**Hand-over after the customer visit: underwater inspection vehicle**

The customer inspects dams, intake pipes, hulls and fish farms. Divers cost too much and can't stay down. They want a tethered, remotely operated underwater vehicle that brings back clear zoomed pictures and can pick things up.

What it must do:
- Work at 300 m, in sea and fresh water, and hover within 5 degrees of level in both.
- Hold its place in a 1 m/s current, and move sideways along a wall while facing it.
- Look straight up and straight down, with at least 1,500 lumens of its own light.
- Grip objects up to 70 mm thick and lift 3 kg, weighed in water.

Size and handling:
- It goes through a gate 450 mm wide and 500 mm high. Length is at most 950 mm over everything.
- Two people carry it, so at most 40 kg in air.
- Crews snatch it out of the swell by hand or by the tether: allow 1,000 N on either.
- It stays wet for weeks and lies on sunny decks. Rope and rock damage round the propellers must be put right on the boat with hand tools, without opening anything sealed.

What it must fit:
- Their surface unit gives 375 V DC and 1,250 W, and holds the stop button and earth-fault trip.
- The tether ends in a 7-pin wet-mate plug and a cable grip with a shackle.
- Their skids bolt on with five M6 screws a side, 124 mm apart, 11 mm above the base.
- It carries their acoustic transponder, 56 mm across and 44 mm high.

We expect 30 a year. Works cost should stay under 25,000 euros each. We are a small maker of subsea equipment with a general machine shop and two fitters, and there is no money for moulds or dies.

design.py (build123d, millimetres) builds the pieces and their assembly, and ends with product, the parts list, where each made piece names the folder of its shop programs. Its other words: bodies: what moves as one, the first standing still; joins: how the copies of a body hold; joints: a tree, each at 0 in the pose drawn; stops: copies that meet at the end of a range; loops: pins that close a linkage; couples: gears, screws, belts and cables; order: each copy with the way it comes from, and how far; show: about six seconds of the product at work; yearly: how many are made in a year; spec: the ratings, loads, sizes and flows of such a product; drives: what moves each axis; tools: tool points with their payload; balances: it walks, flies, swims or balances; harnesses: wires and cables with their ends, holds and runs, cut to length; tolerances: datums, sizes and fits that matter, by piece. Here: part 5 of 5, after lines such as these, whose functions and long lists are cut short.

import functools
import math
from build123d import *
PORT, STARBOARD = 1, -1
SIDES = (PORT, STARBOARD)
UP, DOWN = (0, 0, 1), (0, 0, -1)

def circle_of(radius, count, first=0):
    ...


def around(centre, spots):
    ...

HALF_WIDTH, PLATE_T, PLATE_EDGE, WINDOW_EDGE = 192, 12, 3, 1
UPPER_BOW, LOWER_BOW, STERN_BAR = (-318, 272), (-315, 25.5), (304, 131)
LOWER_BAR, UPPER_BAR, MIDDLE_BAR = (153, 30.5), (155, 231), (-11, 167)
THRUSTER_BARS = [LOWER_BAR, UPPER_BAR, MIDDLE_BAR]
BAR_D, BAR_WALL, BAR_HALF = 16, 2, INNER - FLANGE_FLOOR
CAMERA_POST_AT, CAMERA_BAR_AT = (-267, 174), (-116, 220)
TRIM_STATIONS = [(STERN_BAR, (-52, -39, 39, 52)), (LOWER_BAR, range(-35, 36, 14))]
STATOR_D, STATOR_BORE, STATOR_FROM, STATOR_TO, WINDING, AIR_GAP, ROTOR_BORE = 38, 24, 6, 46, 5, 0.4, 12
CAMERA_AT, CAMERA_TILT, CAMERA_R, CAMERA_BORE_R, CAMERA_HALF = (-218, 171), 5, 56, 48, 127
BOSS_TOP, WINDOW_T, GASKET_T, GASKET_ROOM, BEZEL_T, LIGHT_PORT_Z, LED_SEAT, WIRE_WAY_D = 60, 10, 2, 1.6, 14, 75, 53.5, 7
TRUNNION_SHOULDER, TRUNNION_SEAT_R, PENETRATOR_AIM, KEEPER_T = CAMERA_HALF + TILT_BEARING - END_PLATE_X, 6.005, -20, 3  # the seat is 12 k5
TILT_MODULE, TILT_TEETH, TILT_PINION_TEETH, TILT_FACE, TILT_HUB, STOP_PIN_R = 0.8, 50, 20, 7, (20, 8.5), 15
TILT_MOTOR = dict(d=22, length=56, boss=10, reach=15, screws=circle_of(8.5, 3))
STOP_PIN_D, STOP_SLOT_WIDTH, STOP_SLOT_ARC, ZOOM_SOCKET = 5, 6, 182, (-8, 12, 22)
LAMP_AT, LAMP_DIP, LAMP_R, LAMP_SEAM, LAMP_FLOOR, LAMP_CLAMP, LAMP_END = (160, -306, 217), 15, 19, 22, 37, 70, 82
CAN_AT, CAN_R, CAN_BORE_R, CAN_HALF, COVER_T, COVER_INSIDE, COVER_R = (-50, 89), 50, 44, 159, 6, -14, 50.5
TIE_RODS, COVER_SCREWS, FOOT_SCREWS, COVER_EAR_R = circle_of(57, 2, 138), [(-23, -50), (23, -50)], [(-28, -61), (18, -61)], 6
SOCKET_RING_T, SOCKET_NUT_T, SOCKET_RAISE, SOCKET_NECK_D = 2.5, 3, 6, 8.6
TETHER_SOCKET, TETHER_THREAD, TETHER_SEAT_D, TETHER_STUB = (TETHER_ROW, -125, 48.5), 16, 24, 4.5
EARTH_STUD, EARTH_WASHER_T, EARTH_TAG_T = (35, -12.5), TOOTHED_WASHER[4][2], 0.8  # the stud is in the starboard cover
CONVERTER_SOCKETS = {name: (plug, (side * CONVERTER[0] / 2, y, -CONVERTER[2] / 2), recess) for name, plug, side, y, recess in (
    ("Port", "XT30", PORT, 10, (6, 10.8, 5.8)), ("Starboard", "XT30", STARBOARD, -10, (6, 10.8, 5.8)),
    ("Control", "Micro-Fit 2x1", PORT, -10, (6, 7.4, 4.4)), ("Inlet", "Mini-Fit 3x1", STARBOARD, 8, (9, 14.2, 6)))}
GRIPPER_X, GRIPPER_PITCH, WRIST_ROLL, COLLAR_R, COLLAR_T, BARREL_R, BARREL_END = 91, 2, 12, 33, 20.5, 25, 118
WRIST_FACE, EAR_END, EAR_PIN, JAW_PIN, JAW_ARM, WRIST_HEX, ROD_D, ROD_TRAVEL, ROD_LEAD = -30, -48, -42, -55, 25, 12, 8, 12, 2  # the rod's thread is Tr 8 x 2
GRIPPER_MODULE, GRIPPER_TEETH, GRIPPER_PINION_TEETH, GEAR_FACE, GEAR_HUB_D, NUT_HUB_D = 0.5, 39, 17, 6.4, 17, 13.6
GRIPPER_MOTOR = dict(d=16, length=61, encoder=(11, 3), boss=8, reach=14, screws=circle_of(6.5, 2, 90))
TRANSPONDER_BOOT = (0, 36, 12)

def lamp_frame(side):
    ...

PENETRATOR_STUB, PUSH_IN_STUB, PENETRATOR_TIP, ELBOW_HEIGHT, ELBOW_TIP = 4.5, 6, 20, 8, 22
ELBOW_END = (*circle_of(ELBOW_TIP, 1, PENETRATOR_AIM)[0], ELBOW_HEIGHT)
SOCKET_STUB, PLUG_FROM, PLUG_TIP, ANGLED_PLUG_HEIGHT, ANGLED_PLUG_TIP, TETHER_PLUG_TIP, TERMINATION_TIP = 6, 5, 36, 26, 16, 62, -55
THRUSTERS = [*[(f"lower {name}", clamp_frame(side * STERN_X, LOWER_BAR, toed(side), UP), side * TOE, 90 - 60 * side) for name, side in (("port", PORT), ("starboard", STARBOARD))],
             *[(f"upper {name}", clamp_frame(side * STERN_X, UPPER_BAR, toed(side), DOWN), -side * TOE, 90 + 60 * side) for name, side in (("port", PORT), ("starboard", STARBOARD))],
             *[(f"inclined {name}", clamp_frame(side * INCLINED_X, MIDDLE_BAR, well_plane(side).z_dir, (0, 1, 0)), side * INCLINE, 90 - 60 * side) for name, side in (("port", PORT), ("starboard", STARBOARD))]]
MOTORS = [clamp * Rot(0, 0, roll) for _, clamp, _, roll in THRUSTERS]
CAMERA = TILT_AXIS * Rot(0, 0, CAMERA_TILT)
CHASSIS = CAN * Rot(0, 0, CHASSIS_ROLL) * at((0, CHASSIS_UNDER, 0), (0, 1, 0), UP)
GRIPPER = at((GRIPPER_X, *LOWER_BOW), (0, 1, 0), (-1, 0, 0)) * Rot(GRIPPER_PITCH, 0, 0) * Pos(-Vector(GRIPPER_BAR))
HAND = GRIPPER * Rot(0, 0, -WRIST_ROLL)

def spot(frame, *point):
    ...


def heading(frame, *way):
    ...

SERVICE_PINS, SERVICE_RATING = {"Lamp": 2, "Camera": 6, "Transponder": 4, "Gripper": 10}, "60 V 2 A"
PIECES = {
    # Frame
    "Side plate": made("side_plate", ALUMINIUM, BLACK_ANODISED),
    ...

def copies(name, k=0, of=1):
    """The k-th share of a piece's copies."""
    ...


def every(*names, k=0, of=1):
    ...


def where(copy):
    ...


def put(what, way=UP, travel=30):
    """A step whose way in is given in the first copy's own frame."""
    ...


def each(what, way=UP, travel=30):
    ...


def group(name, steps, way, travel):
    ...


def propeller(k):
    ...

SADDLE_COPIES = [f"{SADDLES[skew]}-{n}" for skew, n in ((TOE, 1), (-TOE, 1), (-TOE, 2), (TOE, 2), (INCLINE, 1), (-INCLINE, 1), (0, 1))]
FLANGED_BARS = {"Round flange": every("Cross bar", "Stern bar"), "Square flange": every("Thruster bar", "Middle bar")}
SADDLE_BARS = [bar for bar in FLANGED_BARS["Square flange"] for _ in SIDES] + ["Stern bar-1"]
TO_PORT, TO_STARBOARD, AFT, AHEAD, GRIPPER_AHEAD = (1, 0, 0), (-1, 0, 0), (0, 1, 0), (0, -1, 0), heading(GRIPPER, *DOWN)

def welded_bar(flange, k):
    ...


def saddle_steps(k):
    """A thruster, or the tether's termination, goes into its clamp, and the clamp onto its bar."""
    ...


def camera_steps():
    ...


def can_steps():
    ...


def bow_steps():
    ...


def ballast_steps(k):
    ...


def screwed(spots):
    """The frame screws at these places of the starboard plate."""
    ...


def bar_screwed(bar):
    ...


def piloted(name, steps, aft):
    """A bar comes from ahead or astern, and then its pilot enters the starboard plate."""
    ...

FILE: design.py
def trim_steps():
    """Each weight comes up between the ducts and is hooked over its bar, and the two outermost are slid outward; the outer ones first."""
    places = [x for _, station in TRIM_STATIONS for x in station]
    slide = lambda x: [[math.copysign(39, x) - x, 0, 0]] if abs(x) > 39 else []
    return [{"put": [weight], "path": [*slide(x), [0, 0, -2.75], [0, -31, 0], [0, 0, -160]]} for x, weight in sorted(zip(places, copies("Trim weight")), key=lambda pair: -abs(pair[0]))]


def float_steps():
    return [put("Float-1"), put(copies("Float sleeve"), DOWN, 100), put(copies("Belly float"), (0, -1, 0)), put("Lifting bar-1", UP, 260), put("Lifting sleeve-1", DOWN, 100), put(copies("Lug sleeve")),
            put(copies("Lug washer")), put(copies("Handle lug"), UP, 55), put(copies("Lug nut"), UP, 110)]


# Each member is screwed to the starboard plate as it is set there; the flanges' pilots then find the port plate.
ORDER = [
    put("Side plate-2"),
    *[step for k, bar in enumerate(THRUSTER_BARS)
      for step in (*group(f"thruster bar {k + 1}", [*welded_bar("Square flange", k), *saddle_steps(2 * k), *saddle_steps(2 * k + 1)], TO_PORT, 370), bar_screwed(bar))],
    *piloted("stern bar", [*welded_bar("Round flange", 2), *saddle_steps(6)], 120), bar_screwed(STERN_BAR),
    *group("beams", [put("Spine-1"), put("Bow beam-1", (-1, 0, 0)), put("Stern beam-1", (1, 0, 0)), *each(copies("Spine washer")), *each(copies("Spine screw"), UP, 65),
                     put(copies("Anode")), put(copies("Anode screw")), put("Tether eye-1")], UP, 120),
    put(copies("Beam washer", 1, 2)), put(copies("Beam screw", 1, 2)),
    *group("electronics can", can_steps(), AHEAD, 400), put(copies("Frame washer", 1, 2)), screwed(around(CAN_AT, FOOT_SCREWS)),
    *group("starboard ballast rod", ballast_steps(1), DOWN, 50), put(copies("Block screw", 1, 2)),
    *piloted("lower bow bar", bow_steps(), -200), bar_screwed(LOWER_BOW),
    *group("camera", camera_steps(), AHEAD, 260), screwed([CAMERA_POST_AT, CAMERA_BAR_AT]),
    *piloted("upper bow bar", welded_bar("Round flange", 0), -60), bar_screwed(UPPER_BOW),
    *[{"put": [plug], "path": [heading(where(plug), 0, 0, 10), heading(where(plug), -16, 0, 0), [0, 0, -150]]} for plug in every(*[f"{service} angled plug" for service in SERVICE_PINS])],
    *[{"put": [plug], "path": [heading(where(plug), 0, 0, 11), [0, 12, 0], [0, 0, -150]]} for plug in copies("Thruster plug")],
    *each(["Tether plug-1", *[every("Lamp plug", "Lamp plug ferrule", k=k, of=2) for k in (0, 1)], "Gripper plug-1"], UP, 10),
    *group("port side", [put("Side plate-1"), *group("port ballast rod", ballast_steps(0), TO_STARBOARD, 30), put(copies("Block screw", 0, 2))], TO_PORT, 60),
    put(every("Frame washer", "Beam washer", of=2)), put(every("Frame screw", "Beam screw", of=2)),
    *trim_steps(), put(copies("Trim screw"), UP, 16),
    put(copies("Float stud")),
    *group("float", float_steps(), UP, 130),
    put(copies("Float washer")), put(copies("Float nut")), put(copies("Stud cap")), put("Lifting screw-1", UP, 130),
    put("Handle-1", (0, 1, 0)), {"put": copies("Handle washer"), "from": list(AHEAD), "travel": 20}, *each(copies("Handle screw")),
]

BODIES = {
    "frame": ["Side plate-2"],
    **{f"{name} rotor": [propeller(k), *every("Thruster shaft", "Thruster rotor", "Nose bearing inner ring", "Tail bearing inner ring", "Drive pin", "Propeller nut", k=k, of=6)]
       for k, (name, *_) in enumerate(THRUSTERS)},
    "camera": [*every("Camera tube", *[f"{port} {part}" for port in ("Lens", "Light") for part in ("O-ring", "window", "cushion ring", "gasket", "bezel")], "Bezel screw", "Camera cap",
                      "Camera cap screw", "Camera O-ring", "Trunnion O-ring", "Tilt bush", "Tilt bearing outer ring", "Tilt circlip", "Tilt motor", "Motor screw", "Camera tray", "Tray standoff", "Tray screw", "Zoom camera",
                      "Zoom camera screw", "Board standoff", "Camera board", "Camera board screw", "LED pad", "LED board", "Tilt plate", "Tilt bridge", "Tilt bridge screw"),
               *every("LED screw", "Bridge dowel", of=2), *copies("Pinion bush", 0, 3)],
    "handle": every("Handle", "Handle screw"),
    "tilt pinion": ["Tilt pinion-1", "Tilt motor shaft-1"],
    "wrist": [*every("Wrist", "Wrist spindle", "Hub screw", "Wrist bearing inner ring", "Wrist circlip", "Wrist gear", "Rod O-ring", "Rod bush", "Rod wiper"),
              "Thrust bearing housing race-1", "Link pin-1", "Link pin-3", *copies("Pin clip", 0, 5), *copies("Pin clip", 2, 5)],
    "wrist pinion": ["Gripper pinion-1", "Wrist motor shaft-1"],
    "nut": every("Nut gear", "Thrust bearing shaft race"),
    "grip pinion": ["Gripper pinion-2", "Grip motor shaft-1"],
    "push rod": [*every("Push rod", "Clevis", "Clevis pin", "Stop washer", "Stop screw"), "Link pin-5", *copies("Pin clip", 4, 5)],
    "port jaw": ["Jaw finger-1", "Finger spacer-1", "Finger spacer-2", "Link pin-2", *copies("Pin clip", 1, 5)],
    "starboard jaw": ["Jaw finger-2", "Jaw finger-3", "Finger spacer-3", "Link pin-4", *copies("Pin clip", 3, 5)],
    **{f"link {n}": [f"Jaw link-{n}"] for n in (1, 2, 3, 4)},
}


def pairs(first, second, how):
    """Joins each copy of the first piece to its copy of the second."""
    many, few = copies(first), copies(second)
    return [[copy, few[n * len(few) // len(many)], how] for n, copy in enumerate(many)]


def clamps(bodies, caps, gripped):
    return [[half, held, "clamp"] for *halves, held in zip(bodies, caps, gripped) for half in halves]


# Screws with neither lock nut nor lock washer go in with thread locker, which is not listed as a join
# The thrusters are evacuated through their oil valves and filled until the pistons stand at mid-stroke; the oil, 0.3 kg in all, is no piece here
JOINS = [
    *[[copy, bars[n // 2], "weld"] for flange, bars in FLANGED_BARS.items() for n, copy in enumerate(copies(flange))],  # TIG
    *[join for piece in ("Belly float", "Lifting bar", "Lifting sleeve", "Lug sleeve") for join in pairs(piece, "Float", "glue")],
    *pairs("Tilt bearing outer ring", "Camera cap", "press"), *pairs("Tilt bearing inner ring", "Trunnion", "press"),
    *pairs("Thruster stator", "Thruster housing", "glue"), *pairs("Thruster rotor", "Thruster shaft", "glue"), *pairs("Float sleeve", "Float", "glue"),
    *pairs("Gap pad", "Electronics tray", "glue"), *pairs("Lamp reflector", "Lamp head", "glue"), *pairs("Tilt stop pin", "Tilt gear", "glue"),
    *pairs("Tail bearing inner ring", "Thruster shaft", "press"), *pairs("Nose bearing inner ring", "Thruster shaft", "press"),
    *pairs("Tail bearing outer ring", "Thruster tail", "glue"), *pairs("Nose bearing outer ring", "Bearing carrier", "glue"),  # retaining compound
    *pairs("Shaft seal", "Thruster tail", "press"), *pairs("Drive pin", "Thruster shaft", "press"), *pairs("Tilt bush", "Camera cap", "press"),
    *pairs("Board standoff", "Camera tray", "press"), *pairs("Tray dowel", "Electronics tray", "press"),
    *pairs("Wrist bearing outer ring", "Gripper collar", "press"), *pairs("Wrist bearing inner ring", "Wrist spindle", "press"),
    ["Pinion bush-1", "Tilt plate-1", "press"], ["Pinion bush-2", "Tilt bridge-1", "press"], *[[dowel, "Tilt plate-1", "press"] for dowel in copies("Bridge dowel", 0, 2)],
    *pairs("Rod bush", "Wrist spindle", "press"), *pairs("Rod wiper", "Wrist spindle", "press"), *pairs("Clevis pin", "Clevis", "press"), *pairs("Lamp plug ferrule", "Lamp plug", "crimp"),
    *[[f"Link pin-{n}", holder, "press"] for n, holder in ((1, "Wrist-1"), (3, "Wrist-1"), (2, "Jaw finger-1"), (4, "Jaw finger-2"), (4, "Jaw finger-3"), (5, "Clevis-1"))],
    *clamps(SADDLE_COPIES, copies("Thruster cap"), every("Thruster housing", "Tether termination")),
    *clamps(SADDLE_COPIES + copies("Lamp saddle"), copies("Bar cap"), SADDLE_BARS + copies("Lamp body")),
    *clamps(every("Clamp body", "Gripper mount"), every("Clamp cap", "Gripper mount cap"), copies("Camera post") + 3 * ["Cross bar-2"]),
]


def hinge(name, on, moves, copy, **more):
    """A hinge on the z axis of that copy."""
    return {"name": name, "type": "hinge", "on": on, "moves": moves, "at": spot(where(copy)), "axis": heading(where(copy)), **more}


PROPELLERS = [f"{name} propeller" for name, *_ in THRUSTERS]
JOINTS = [
    *[hinge(PROPELLERS[k], "frame", f"{name} rotor", f"Tail bearing inner ring-{2 * k + 2}") for k, (name, *_) in enumerate(THRUSTERS)],
    hinge("camera tilt", "frame", "camera", "Camera tube-1", range=[-90 - CAMERA_TILT, 90 - CAMERA_TILT]),
    hinge("handle", "frame", "handle", "Handle screw-1", range=[-103, 103], holds_by=["Handle washer-1", "Handle-1"]),
    hinge("tilt pinion", "camera", "tilt pinion", "Tilt pinion-1"),
    hinge("wrist roll", "frame", "wrist", "Wrist-1", range=[WRIST_ROLL - 180, WRIST_ROLL + 180]),  # it has no stop, and its encoder sets the ends
    hinge("wrist pinion", "frame", "wrist pinion", "Gripper pinion-1"),
    {"name": "grip", "type": "slide", "on": "wrist", "moves": "push rod", "at": spot(GRIPPER), "axis": GRIPPER_AHEAD, "range": [0, ROD_TRAVEL]},
    hinge("nut", "frame", "nut", "Nut gear-1"),
    hinge("grip pinion", "frame", "grip pinion", "Gripper pinion-2"),
    *[hinge(f"{side} jaw", "push rod", f"{side} jaw", "Link pin-5") for side in ("port", "starboard")],
    *[hinge(f"link {n}", "wrist", f"link {n}", "Link pin-1" if n < 3 else "Link pin-3") for n in (1, 2, 3, 4)],
]

# ======== Wiring
# 375 V 3.3 A  surface unit -> tether -> whip -> converter. Main switch, stop button and earth-fault trip are in the surface unit, and cut this rail and all drives.
# Earth        tether -> whip -> converter's case, and a stud in the starboard cover. From there, screws on toothed washers, in threads tapped after anodising,
#              bond tube, feet, port cover, side plates and the stern beam with its anodes. Each thruster is insulated by its saddle and has an anode of its own.
# 48 V 22.5 A  converter -> two drive boards, each fused 15 A -> six sensorless thrusters, each fused 5 A. Each is held to 180 W taken (3.75 A, for 147 W at the shaft),
#              so that its peak torque is for starting and reversing only. The control board enables them by RUN.
# 24 V 3 A     converter -> control board, fused 4 A -> wrist and grip motors with their encoders (a DRV8870 each, limited to 0.44 and 0.85 A), lamps (1.5 A fuse),
#              transponder (0.5 A fuse) and camera board (1.5 A fuse) -> tilt motor with its encoder (DRV8870, 0.15 A) and two lights, which never burn together with the lamps.
#              The controllers read these currents; tilt and grip find their zeros gently against their stops, and then keep clear of them.
# 12 V 0.25 A  camera board -> zoom block.
# 3.3 V        control board -> depth sensor; a second regulator there, fused 0.25 A -> the gripper's encoders; camera board -> tilt encoder, compass, inertial sensor and video transmitter.
# Video        zoom block, 75 ohm -> balanced transmitter with pre-emphasis on the camera board -> one twisted pair through can, whip and tether -> the surface unit's equalising receiver.
TETHER_AMPS, THRUSTER_AMPS, MOTOR_AMPS = 3.3, 3.75, {"TILT": 0.12, "WRIST": 0.35, "GRIP": 0.65}
TETHER_CORES = [("HV+", "red 0.75 mm2", TETHER_AMPS), ("HV-", "black 0.75 mm2", TETHER_AMPS), ("TETHER_A", "white", 0.05), ("TETHER_B", "blue", 0.05), ("VIDEO_A", "yellow", 0.05), ("VIDEO_B", "violet", 0.05)]
EARTH_CORE = ("PE", "green-yellow 0.75 mm2", 0)
BUS_CORES = [("BUS_A", "white", 0.05), ("BUS_B", "blue", 0.05)]
ENCODER_CORES = [("+3V3", "orange", 0.02), ("GND", "black", 0.02), ("ENC_A", "yellow", 0.01), ("ENC_B", "violet", 0.01)]
DEPTH_CORES = [("+3V3", "orange", 0.01), ("SCL", "violet", 0.01), ("SDA", "white", 0.01), ("GND", "black", 0.01)]
LIGHT_AMPS, LAMP_AMPS, WHIP_D = 0.25, 0.42, 10


def supply_cores(plus, amps, minus="GND"):
    return [(plus, "red", amps), (minus, "black", amps)]


def motor_cores(name):
    return [(f"{name}_M1", "brown", MOTOR_AMPS[name]), (f"{name}_M2", "grey", MOTOR_AMPS[name])]


def phase_cores(channel=""):
    return [(f"{phase}{channel}", colour, THRUSTER_AMPS) for phase, colour in zip("UVW", ("brown", "black", "grey"))]


def camera_cores(plus="CAMERA_24V"):
    return supply_cores(plus, 0.94) + BUS_CORES + TETHER_CORES[4:]


GRIPPER_CORES = motor_cores("WRIST") + [("ENCODER_3V3", "orange", 0.02), *ENCODER_CORES[1:], ("GRIP_A", "white", 0.01), ("GRIP_B", "blue", 0.01)] + motor_cores("GRIP")
GRIPPER_PINS, SONAR_CORES = {"wrist": (1, 2, 3, 4, 5, 6), "grip": (9, 10, 3, 4, 7, 8)}, supply_cores("SONAR_24V", 0.13) + BUS_CORES


def end(copy, by, point, out=UP, row=(0, 1, 0), **more):
    """An end given in the frame of its copy."""
    return {"on": copy, "by": by, "at": spot(where(copy), *point), "out": heading(where(copy), *out), "row": heading(where(copy), *row), **more}


def header(board, ref, **more):
    return {"board": board, "ref": ref, **more}


def pigtail(copy, stub, count, out=DOWN, by="lead", radius=None):
    """The inner end of a socket or penetrator."""
    return end(copy, by, (0, 0, -stub), out, pins={str(n + 1): spot(where(copy), x, y, -stub) for n, (x, y) in enumerate(circle_of(radius or 1 + count / 5, count))})


def wet_plug(plug, socket, pins, tip, out=UP, amps=2, kind="M12"):
    return {**end(plug, f"{kind} {pins}", tip, out), "on": socket, "drawn": plug, "amps": amps, "keyed": "key and numbered sleeve"}


def service_plug(service, n=1):
    return wet_plug(f"{service} angled plug-{n}", f"{service} bulkhead socket-{n}", SERVICE_PINS[service], (ANGLED_PLUG_TIP, 0, ANGLED_PLUG_HEIGHT), (1, 0, 0))


def within(frame, *points):
    return [spot(frame, *point) for point in points]


def mirrored(side, *points):
    return [[side * x, y, z] for x, y, z in points]


def dressed(*via, **more):
    return {"via": list(via), "dressed": True, **more}


def wires(cores, size, start="a", to="b", first=1):
    return [[net, f"{start}.{n + first}", f"{to}.{n + 1}", f"{size} {colour.split()[0]}", amps] for n, (net, colour, amps) in enumerate(cores)]


def cable(kind, d, cores, start="a", to="b"):
    return {"kind": kind, "d": d, "from": start, "to": to, "cores": [[net, str(n + 1), str(n + 1), colour, amps] for n, (net, colour, amps) in enumerate(cores)]}


def loom(name, after, a, b, length, points, cores, size="AWG26 PTFE", **more):
    return {"name": name, "after": after, "ends": {"a": a, "b": b}, "runs": [dressed("a", length, *points, "b", **more)], "wires": wires(cores, size)}


def stator_leads(k):
    penetrator = f"Thruster penetrator-{k + 1}"
    return loom(f"Stator leads {k + 1}", penetrator, pigtail(penetrator, PENETRATOR_STUB, 3, by="solder"), end(f"Thruster stator-{k + 1}", "lead", (13, 7.5, STATOR_FROM - WINDING), DOWN),
                32, within(MOTORS[k], (14, 2, -24)), phase_cores(), "AWG22 PTFE")


def led_pads(n):
    return end(f"LED board-{n}", "solder", (0, 0, 0), DOWN, (1, 0, 0), pitch=3.6)


def lamp_leads(k):
    """Soldered to the module before it is seated, and coiled into the neck."""
    socket, coil = f"Lamp socket-{k + 1}", [(x, y, LAMP_END - 8 - 0.8 * n) for n, (x, y) in enumerate(5 * circle_of(2.5, 8))]
    return loom(f"Lamp leads {k + 1}", socket, pigtail(socket, PENETRATOR_STUB, 2), end(f"Lamp LED-{k + 1}", "solder", (0, 0, 0), DOWN, (1, 0, 0), pitch=3.6), 86, within(lamp_frame(SIDES[k]), *coil),
                supply_cores("+24V", LAMP_AMPS, "RETURN"), "AWG28 PTFE", dressed=False)

def camera_looms():
    board, fitted, light = "Camera board-1", "Camera board screw-4", supply_cores("+24V", LIGHT_AMPS, "LIGHT")
    zoom = supply_cores("+12V", 0.25) + [("ZOOM_TX", "white", 0.01), ("ZOOM_RX", "blue", 0.01), ("VIDEO", "yellow", 0.05), ("VIDEO_RETURN", "violet", 0.05)]
    return [loom("Tilt motor leads", fitted, header(board, "J2"), end("Tilt motor-1", "lead", (6, 0, -TILT_MOTOR["length"]), DOWN), 81,
                 within(CAMERA, (24, 6, 41), (34, 8, 25), (34, 0, -10)), ENCODER_CORES + motor_cores("TILT")[::-1]),
            loom("Zoom block lead", fitted, header(board, "J3"), end("Zoom camera-1", "JST ZH 6", ZOOM_SOCKET, row=(1, 0, 0)), 30, within(CAMERA, (-2, 4, 35), (-8, 12, 32)), zoom),
            loom("Port light leads", "@camera chassis", header(board, "J4"), led_pads(1), 105, within(CAMERA, (-22, 24, 52), (-20, 26, 74), (-24, 6, 82), (-42, 0, LIGHT_PORT_Z)), light),
            loom("Starboard light leads", "@camera chassis", header(board, "J5"), led_pads(2), 210,
                 within(CAMERA, (-22, 20, 38), (-22, 27, 20), (-22, 27, -25), (2, 24, -45), (2, 4, -68), (-42, 0, -LIGHT_PORT_Z)), light),
            loom("Camera feed", "LED screw-4", pigtail("Camera penetrator-1", PUSH_IN_STUB, 6, by="solder"), header(board, "J1"), 155,
                 within(CAMERA, (0, 0, 76), (2, 24, 68), (4, 38, 57), (2, 22, 45)), camera_cores("+24V"), "AWG26 PTFE flex", dressed=False)]


def gripper_looms():
    """The socket's leads hang 50 out of the barrel's mouth, where the motors are plugged; plugs and slack then lie beside the motors."""
    lane = lambda side, *points: within(GRIPPER, *[(side * x, side * y, z) for x, y, z in points])
    half = lambda side, way, mate, **more: {"by": "PicoBlade 6", "at": lane(side, (6, 13, 74))[0], "out": heading(GRIPPER, *way), "row": heading(GRIPPER, 1, 0, 0), "mates": mate, "keyed": "label", **more}
    motors, back = list(zip(GRIPPER_PINS, SIDES)), -GRIPPER_MOTOR["length"] - GRIPPER_MOTOR["encoder"][1]
    slack = [(0, 6, 106), (-7, 15, 96), (-10, 14, 57), (-6, 17, 49), (-2, 19, 57), (-1, 19, 88), (3, 16, 96), (6, 13, 87)]
    return [*[loom(f"{name.title()} motor leads", "Stop screw-1", end(f"{name.title()} motor-1", "lead", (4 * side, 0, back), DOWN), half(side, DOWN, f"Barrel leads.{name}"), 84,
                   lane(side, (9, 5, 109), (12, 10, 100), (15, 11, 62), (11, 12, 53), (6, 13, 60)), [GRIPPER_CORES[pin - 1] for pin in GRIPPER_PINS[name]], "AWG28 PTFE") for name, side in motors],
            {"name": "Barrel leads", "after": "Stop screw-1",
             "ends": {"a": pigtail("Gripper socket-1", SOCKET_STUB, len(GRIPPER_CORES)), **{name: half(side, UP, f"{name.title()} motor leads.b", fitted_in_place=True) for name, side in motors}},
             "runs": [dressed("a", 142, *lane(side, *slack), name) for name, side in motors],
             "wires": [[net, f"a.{pin}", f"{name}.{n + 1}", f"AWG28 PTFE {colour}", amps] for name, pins in GRIPPER_PINS.items() for n, pin in enumerate(pins) for net, colour, amps in [GRIPPER_CORES[pin - 1]]]}]


TRAY_BUILT, TRAY_IN, CONTROL = "Board screw-12", "@electronics", "Control board-1"
# For the outer, middle and inner service socket of either end: its plug pair, the length of its leads, and the way of their slack
PLUG_STATIONS = [((139, -4, 57), 68, [(133, 23, 45), (122, 20, 50), (113, 14, 57), (124, 10, 59), (138, 8, 58)]),
                 ((137, -8, 50), 88, [(111, 23, 45), (100, 21, 49), (93, 15, 54), (108, 11, 54), (128, 10, 52), (136, 4, 50)]),
                 ((135, -10, 42), 110, [(89, 23, 45), (78, 20, 50), (72, 10, 55), (88, 4, 56), (112, 3, 53), (128, 6, 46), (135, 1, 42)])]


def outlet(name, **more):
    plug, mouth, _ = CONVERTER_SOCKETS[name]
    return end("Power converter-1", plug, mouth, (math.copysign(1, mouth[0]), 0, 0), **more)


def inline(mate, point, count, way, **more):
    """Half of a plug pair, where the tray parts from the sockets. All sockets' leads reach 40 or more out of the can's open end, and are tucked in when plugged."""
    return {"by": f"PicoBlade {count}", "at": spot(CHASSIS, *point), "out": heading(CHASSIS, 0, way, 0), "row": list(TO_PORT), "mates": mate, "after": TRAY_IN, "keyed": "label", **more}


def tray_lead(name, side, pair, ref, length, points, cores, ways=None):
    return loom(f"{name} tray lead", TRAY_BUILT, inline(f"{name} socket leads.b", *mirrored(side, pair), ways or len(cores), -1), header(CONTROL, ref, keyed="label"), length,
                within(CHASSIS, *mirrored(side, *points)), cores, cover="twisted")


def service_looms(name, socket, side, station, ref, length, cores, *points):
    pair, reach, slack = PLUG_STATIONS[station]
    return [loom(f"{name} socket leads", TRAY_IN, pigtail(socket, SOCKET_RAISE + SOCKET_STUB, len(cores)), inline(f"{name} tray lead.a", *mirrored(side, pair), len(cores), 1, fitted_in_place=True), reach,
                 within(CHASSIS, *mirrored(side, *slack)), cores), tray_lead(name, side, pair, ref, length, points, cores)]


def drive_looms(k, name, side):
    drive, lane = f"Drive board-{k + 1}", lambda *points: within(CHASSIS, *mirrored(side, *points))
    commands = [("GND", "black", 0.01), ("RUN", "red", 0.01), *[(f"CMD{3 * k + n}>CMD{n}", colour, 0.01) for n, colour in ((1, "white"), (2, "yellow"), (3, "blue"))]]
    channels = ((1, 2 - side, 68, [(135, 33, 28), (141, 26, 26), (141, 17, 32), (135, 15, 41), (123, 20, 43)]),
                (3, 2, 90, [(110, 33, 29), (100, 29, 32), (87, 25, 36), (87, 17, 44), (104, 7, 46), (115, 1, 44)]),
                (5, 2 + side, 112, [(88, 33, 29), (76, 28, 33), (70, 17, 44), (78, 0, 45), (96, -17, 43), (113, -21, 42)]))
    return [loom(f"{name} 48 V", TRAY_BUILT, outlet(name), header(drive, "J1", keyed="length"), 162,
                 lane(*[(x, 10 * side, z) for x, z in ((122, -6), (133, 6), (132, 26), (118, 35), (75, 38))], (50, 17 * side, 44)), supply_cores("VIN", 3 * THRUSTER_AMPS)[::-1], "AWG16 silicone"),
            loom(f"{name} commands", TRAY_BUILT, header(CONTROL, f"J{9 + k}", keyed="length"), header(drive, "J5", keyed="length"), 30, lane((33.5, -20 * side, 38)), commands),
            *[loom(f"Thruster socket leads {n + k}", TRAY_IN, pigtail(f"Bulkhead socket-{n + k}", SOCKET_STUB, 3), header(drive, f"J{channel + 1}", keyed="label", fitted_in_place=True),
                   length, lane(*points), phase_cores(channel), "AWG22 silicone") for n, channel, length, points in channels]]


LINK_PAIR, LINK_WAYS = PLUG_STATIONS[2][0], 5  # one way stays empty, so that the transponder's four-way pair beside it can't be crossed with it
CAN_LOOMS = [
    *drive_looms(0, "Port", PORT), *drive_looms(1, "Starboard", STARBOARD),
    loom("24 V", TRAY_BUILT, outlet("Control"), header(CONTROL, "J1", keyed="length"), 185,
         within(CHASSIS, (122, -10, -6), (131, -10, 6), (130, -10, 26), (118, -10, 34), (60, -10, 38), (28, -24, 44)), supply_cores("VIN", 3), "AWG20 silicone"),
    *service_looms("Port lamp", "Lamp bulkhead socket-1", PORT, 0, "J6", 172, supply_cores("LAMP_24V", LAMP_AMPS, "LAMP1"), (134, -19, 55), (100, -18, 56), (60, -2, 58), (18, 27, 42)),
    *service_looms("Starboard lamp", "Lamp bulkhead socket-2", STARBOARD, 0, "J7", 177, supply_cores("LAMP_24V", LAMP_AMPS, "LAMP2"), (134, -19, 55), (100, -18, 56), (60, -2, 58), (12, 27, 42)),
    *service_looms("Camera", "Camera bulkhead socket-1", PORT, 1, "J3", 150, camera_cores(), (130, -23, 50), (98, -18, 51), (55, 0, 51), (30, 17, 40)),
    *service_looms("Transponder", "Transponder bulkhead socket-1", STARBOARD, 1, "J4", 142, SONAR_CORES, (130, -23, 50), (98, -18, 51), (50, -2, 48), (31, -2, 38)),
    *service_looms("Gripper", "Gripper bulkhead socket-1", PORT, 2, "J5", 140, GRIPPER_CORES, (130, -28, 42), (100, -29, 42), (65, -20, 47), (36, -3, 42)),
    loom("Depth sensor leads", TRAY_BUILT, end("Depth sensor-1", "JST SH 4", (0, 0, COVER_INSIDE - COVER_T), DOWN), header(CONTROL, "J8"), 200,
         within(CHASSIS, (-138, 4, 5), (-136, 14, -8), (-133, 20, 6), (-128, 10, 28), (-110, 10, 33), (-50, 10, 36), (-20, 18, 38)), DEPTH_CORES, "AWG28 PTFE"),
    tray_lead("Tether", STARBOARD, LINK_PAIR, "J2", 140, [(130, -28, 42), (100, -29, 42), (60, -26, 46), (32, -17, 38)], TETHER_CORES[2:], LINK_WAYS),
    # The converter is plugged while its end of the tray still stands out of the can.
    {"name": "Tether socket leads", "after": TRAY_IN,
     "ends": {"a": pigtail("Tether socket-1", TETHER_STUB, 7, (0.6, 0, -0.8), radius=4.6), "power": outlet("Inlet", fitted_in_place=True),
              "b": inline("Tether tray lead.a", *mirrored(STARBOARD, LINK_PAIR), LINK_WAYS, 1, fitted_in_place=True), "earth": end("Earth stud-1", "ring M4", (0, 0, -EARTH_TAG_T), (1, 0, 0), UP)},
     "runs": [dressed("a", 95, *within(CHASSIS, (-124, -20, -12), (-133, -11, -17), (-140, 2, -18), (-138, 16, -13), (-124, 14, -8)), "power", cover="sleeve"),
              dressed("a", 85, *within(CHASSIS, (-128, -24, -7), (-134, -22, 6), (-139, -18, 22), (-140, 0, 31), (-136, 4, 41)), "b", cover="twisted"),
              dressed("a", 70, *within(CHASSIS, (-128, -16, -7), (-134, -1, -4), (-139, 1, 7), (-142, -4, 7), (-143, -8, 1)), "earth")],
     "wires": [*wires(TETHER_CORES[:2], "AWG20 PTFE 600 V", to="power"), *wires(TETHER_CORES[2:], "AWG26 PTFE", first=3),
               *[["PE", "a.7", to, "AWG20 PTFE green-yellow"] for to in ("power.3", "earth.1")]]}]


def thruster_cable(k):
    n = (5, 3, 1)[k // 2] + k % 2
    length, *points = [(160, (82, 60, 66), (58, 84, 76), (50, 106, 98), (70, 117, 103)), (190, (106, 62, 72), (86, 82, 98), (60, 96, 128), (64, 116, 152)),
                       (125, (138, 58, 74), (134, 72, 98), (110, 65, 115))][k // 2]
    return {"name": f"{THRUSTERS[k][0].capitalize()} thruster cable", "after": "Gripper plug-1",
            "ends": {"a": wet_plug(f"Thruster plug-{n}", f"Bulkhead socket-{n}", 3, (0, 0, PLUG_TIP), amps=10), "b": end(f"Thruster penetrator-{k + 1}", "mould", (0, 0, PENETRATOR_TIP))},
            "runs": [["a", length, *mirrored(SIDES[k % 2], *points), "b"]], "cables": [cable("3x0.75 black PUR cable", 5.7, phase_cores())]}


def rod_tie(side):
    return {"tie": "Tie rod-1", "at": [side * 143, -96, 135], "along": [0, 0.9, 0.43]}


def lamp_plug(n):
    return wet_plug(f"Lamp plug-{n}", f"Lamp socket-{n}", 2, (0, 0, PLUG_TIP))


BOW_CABLES = [
    {"name": "Port bow cables", "after": "Gripper plug-1",
     "ends": {"lamp supply": service_plug("Lamp"), "camera supply": service_plug("Camera"), "gripper supply": service_plug("Gripper"), "lamp": lamp_plug(1),
              "camera": end("Camera penetrator-1", "mould", ELBOW_END, (*circle_of(1, 1, PENETRATOR_AIM)[0], 0)), "gripper": wet_plug("Gripper plug-1", "Gripper socket-1", len(GRIPPER_CORES), (0, 0, TETHER_PLUG_TIP))},
     "holds": {"rod": rod_tie(PORT)},
     "runs": [["lamp supply", 130, [138, -15, 150], "rod"], ["camera supply", 135, [120, -15, 152], "rod"], ["gripper supply", 140, [102, -15, 152], "rod"],
              ["rod", 85, [154, -135, 120], "lamp"], ["rod", 111, [146, -150, 144], "camera"], ["rod", 145, [122, -128, 118], [96, -122, 86], "gripper"]],
     "cables": [cable("2x0.5 blue PUR cable", 5, supply_cores("LAMP_24V", LAMP_AMPS, "LAMP1"), "lamp supply", "lamp"),
                cable("6x0.25 blue PUR cable, twisted pairs", 5.6, camera_cores(), "camera supply", "camera"), cable("10x0.14 black PUR cable, twisted pairs", 6.3, GRIPPER_CORES, "gripper supply", "gripper")]},
    {"name": "Starboard bow cables", "after": "Gripper plug-1",
     "ends": {"lamp supply": service_plug("Lamp", 2), "transponder supply": service_plug("Transponder"), "lamp": lamp_plug(2), "transponder": end("Transponder-1", "mould", TRANSPONDER_BOOT, AFT, UP)},
     "holds": {"rod": rod_tie(STARBOARD)},
     "runs": [["lamp supply", 130, [-138, -15, 150], "rod"], ["transponder supply", 135, [-120, -15, 152], "rod"], ["rod", 85, [-154, -135, 120], "lamp"], ["rod", 130, [-140, -155, 98], "transponder"]],
     "cables": [cable("2x0.5 blue PUR cable", 5, supply_cores("LAMP_24V", LAMP_AMPS, "LAMP2"), "lamp supply", "lamp"),
                cable("4x0.25 black PUR cable, twisted pairs", 4.8, SONAR_CORES, "transponder supply", "transponder")]}]
TETHER_WHIP = {"name": "Tether whip", "after": "Gripper plug-1",
               "ends": {"a": wet_plug("Tether plug-1", "Tether socket-1", 7, (0, 0, TETHER_PLUG_TIP), amps=10, kind="M17"), "b": end("Tether termination-1", "mould", (0, 0, TERMINATION_TIP), DOWN)},
               "holds": {"rod": {"tie": "Tie rod-1", "at": [0, -98, 132.5], "along": [0, 0.7, 0.7]},
                         "bar": {"by": "tape", "on": "Middle bar-1", "at": [0, MIDDLE_BAR[0], MIDDLE_BAR[1] - (BAR_D + WHIP_D) / 2], "along": list(AFT)}},
               "runs": [["a", 275, [-110, -205, 62], [-72, -212, 57], [-30, -182, 60], [-4, -142, 82], "rod", 92, "bar", 265, "b"]],
               "cables": [cable("7x0.25 black PUR cable, 600 V, twisted pairs", WHIP_D, [*TETHER_CORES, EARTH_CORE])]}
HARNESSES = [*map(stator_leads, range(6)), *map(lamp_leads, (0, 1)), *camera_looms(), *gripper_looms(), *CAN_LOOMS, *map(thruster_cable, range(6)), *BOW_CABLES, TETHER_WHIP]

product = {
    "name": "Chinook underwater inspection ROV (remotely operated vehicle)",
    "yearly": 30,
    "pieces": PIECES,
    "bodies": BODIES,
    "joins": JOINS,
    "joints": JOINTS,
    "stops": [{"joint": "grip", "at": 0, "between": ["Clevis-1", "Wrist-1"]}, {"joint": "grip", "at": ROD_TRAVEL, "between": ["Stop washer-1", "Motor bridge-1"]}],
    "loops": [{"between": [f"link {n}", jaw], "at": spot(where(pin)), "axis": heading(where(pin))}
              for n, jaw, pin in ((1, "port jaw", "Link pin-2"), (2, "port jaw", "Link pin-2"), (3, "starboard jaw", "Link pin-4"), (4, "starboard jaw", "Link pin-4"))],
    "couples": [
        {"follows": "tilt pinion", "drive": "camera tilt", "ratio": TILT_TEETH / TILT_PINION_TEETH, "between": ["Tilt pinion-1", "Tilt gear-1"]},
        {"follows": "wrist pinion", "drive": "wrist roll", "ratio": -GRIPPER_TEETH / GRIPPER_PINION_TEETH, "between": ["Gripper pinion-1", "Wrist gear-1"]},
        {"follows": "nut", "drive": "grip", "ratio": 360 / ROD_LEAD, "between": ["Nut gear-1", "Push rod-1"]},  # by its encoder, the grip motor also turns the nut along with the wrist
        {"follows": "grip pinion", "drive": "nut", "ratio": GRIPPER_TEETH / GRIPPER_PINION_TEETH, "between": ["Gripper pinion-2", "Nut gear-1"]}],
    "drives": [
        *[{"joint": joint, "by": [f"Thruster stator-{k + 1}", f"Thruster rotor-{k + 1}"], "rated": 0.5, "peak": 1, "speed": 2800 * 6} for k, joint in enumerate(PROPELLERS)],
        {"joint": "camera tilt", "by": ["Tilt motor-1", "Tilt motor shaft-1"], "rated": 3.1, "peak": 4, "speed": 21},
        {"joint": "wrist roll", "by": ["Wrist motor-1", "Wrist motor shaft-1"], "rated": 2, "peak": 2.5, "speed": 90},
        {"joint": "grip", "by": ["Grip motor-1", "Grip motor shaft-1"], "rated": 900, "peak": 1200, "speed": 3.3, "with": "wrist roll"}],
    "tools": [{"on": "Jaw finger-1", "at": spot(HAND, 0, 0, JAW_PIN - 80), "payload_kg": 3}],
    "balances": True,  # it swims
    "harnesses": HARNESSES,
    "order": ORDER,
    # Tray, plate and bridge are stacked on a mandrel through the seats of motor and bushes while their dowel holes are reamed, and stay together as a set.
    "tolerances": {"together": [["Camera tray", "Tilt plate"], ["Tilt plate", "Tilt bridge"]]},
    "show": [
        {"move": {**{joint: 720 * SIDES[k % 2] for k, joint in enumerate(PROPELLERS)}, "camera tilt": -60}, "seconds": 1.5, "steady": True},
        {"move": {**{joint: 1440 * SIDES[k % 2] for k, joint in enumerate(PROPELLERS)}, "camera tilt": 45, "grip": ROD_TRAVEL}, "seconds": 3, "steady": True},
        {"move": {**{joint: 1800 * SIDES[k % 2] for k, joint in enumerate(PROPELLERS)}, "wrist roll": 102}, "seconds": 1.2, "steady": True},
        {"move": {**{joint: 1080 * SIDES[k % 2] for k, joint in enumerate(PROPELLERS)}, "grip": 0, "wrist roll": 0, "camera tilt": 0}, "seconds": 3, "steady": True}],
    "spec": {"grams": 33000, "size": [None, 2 * HALF_WIDTH, None], "depth_m": 300, "ip": 68, "watts": 1250,
             "loads": [{"on": copy, "newtons": 1000, "way": list(way)} for copy, way in (("Handle-1", UP), ("Tether eye-1", AFT))]},  # a snatch of three times its weight
}
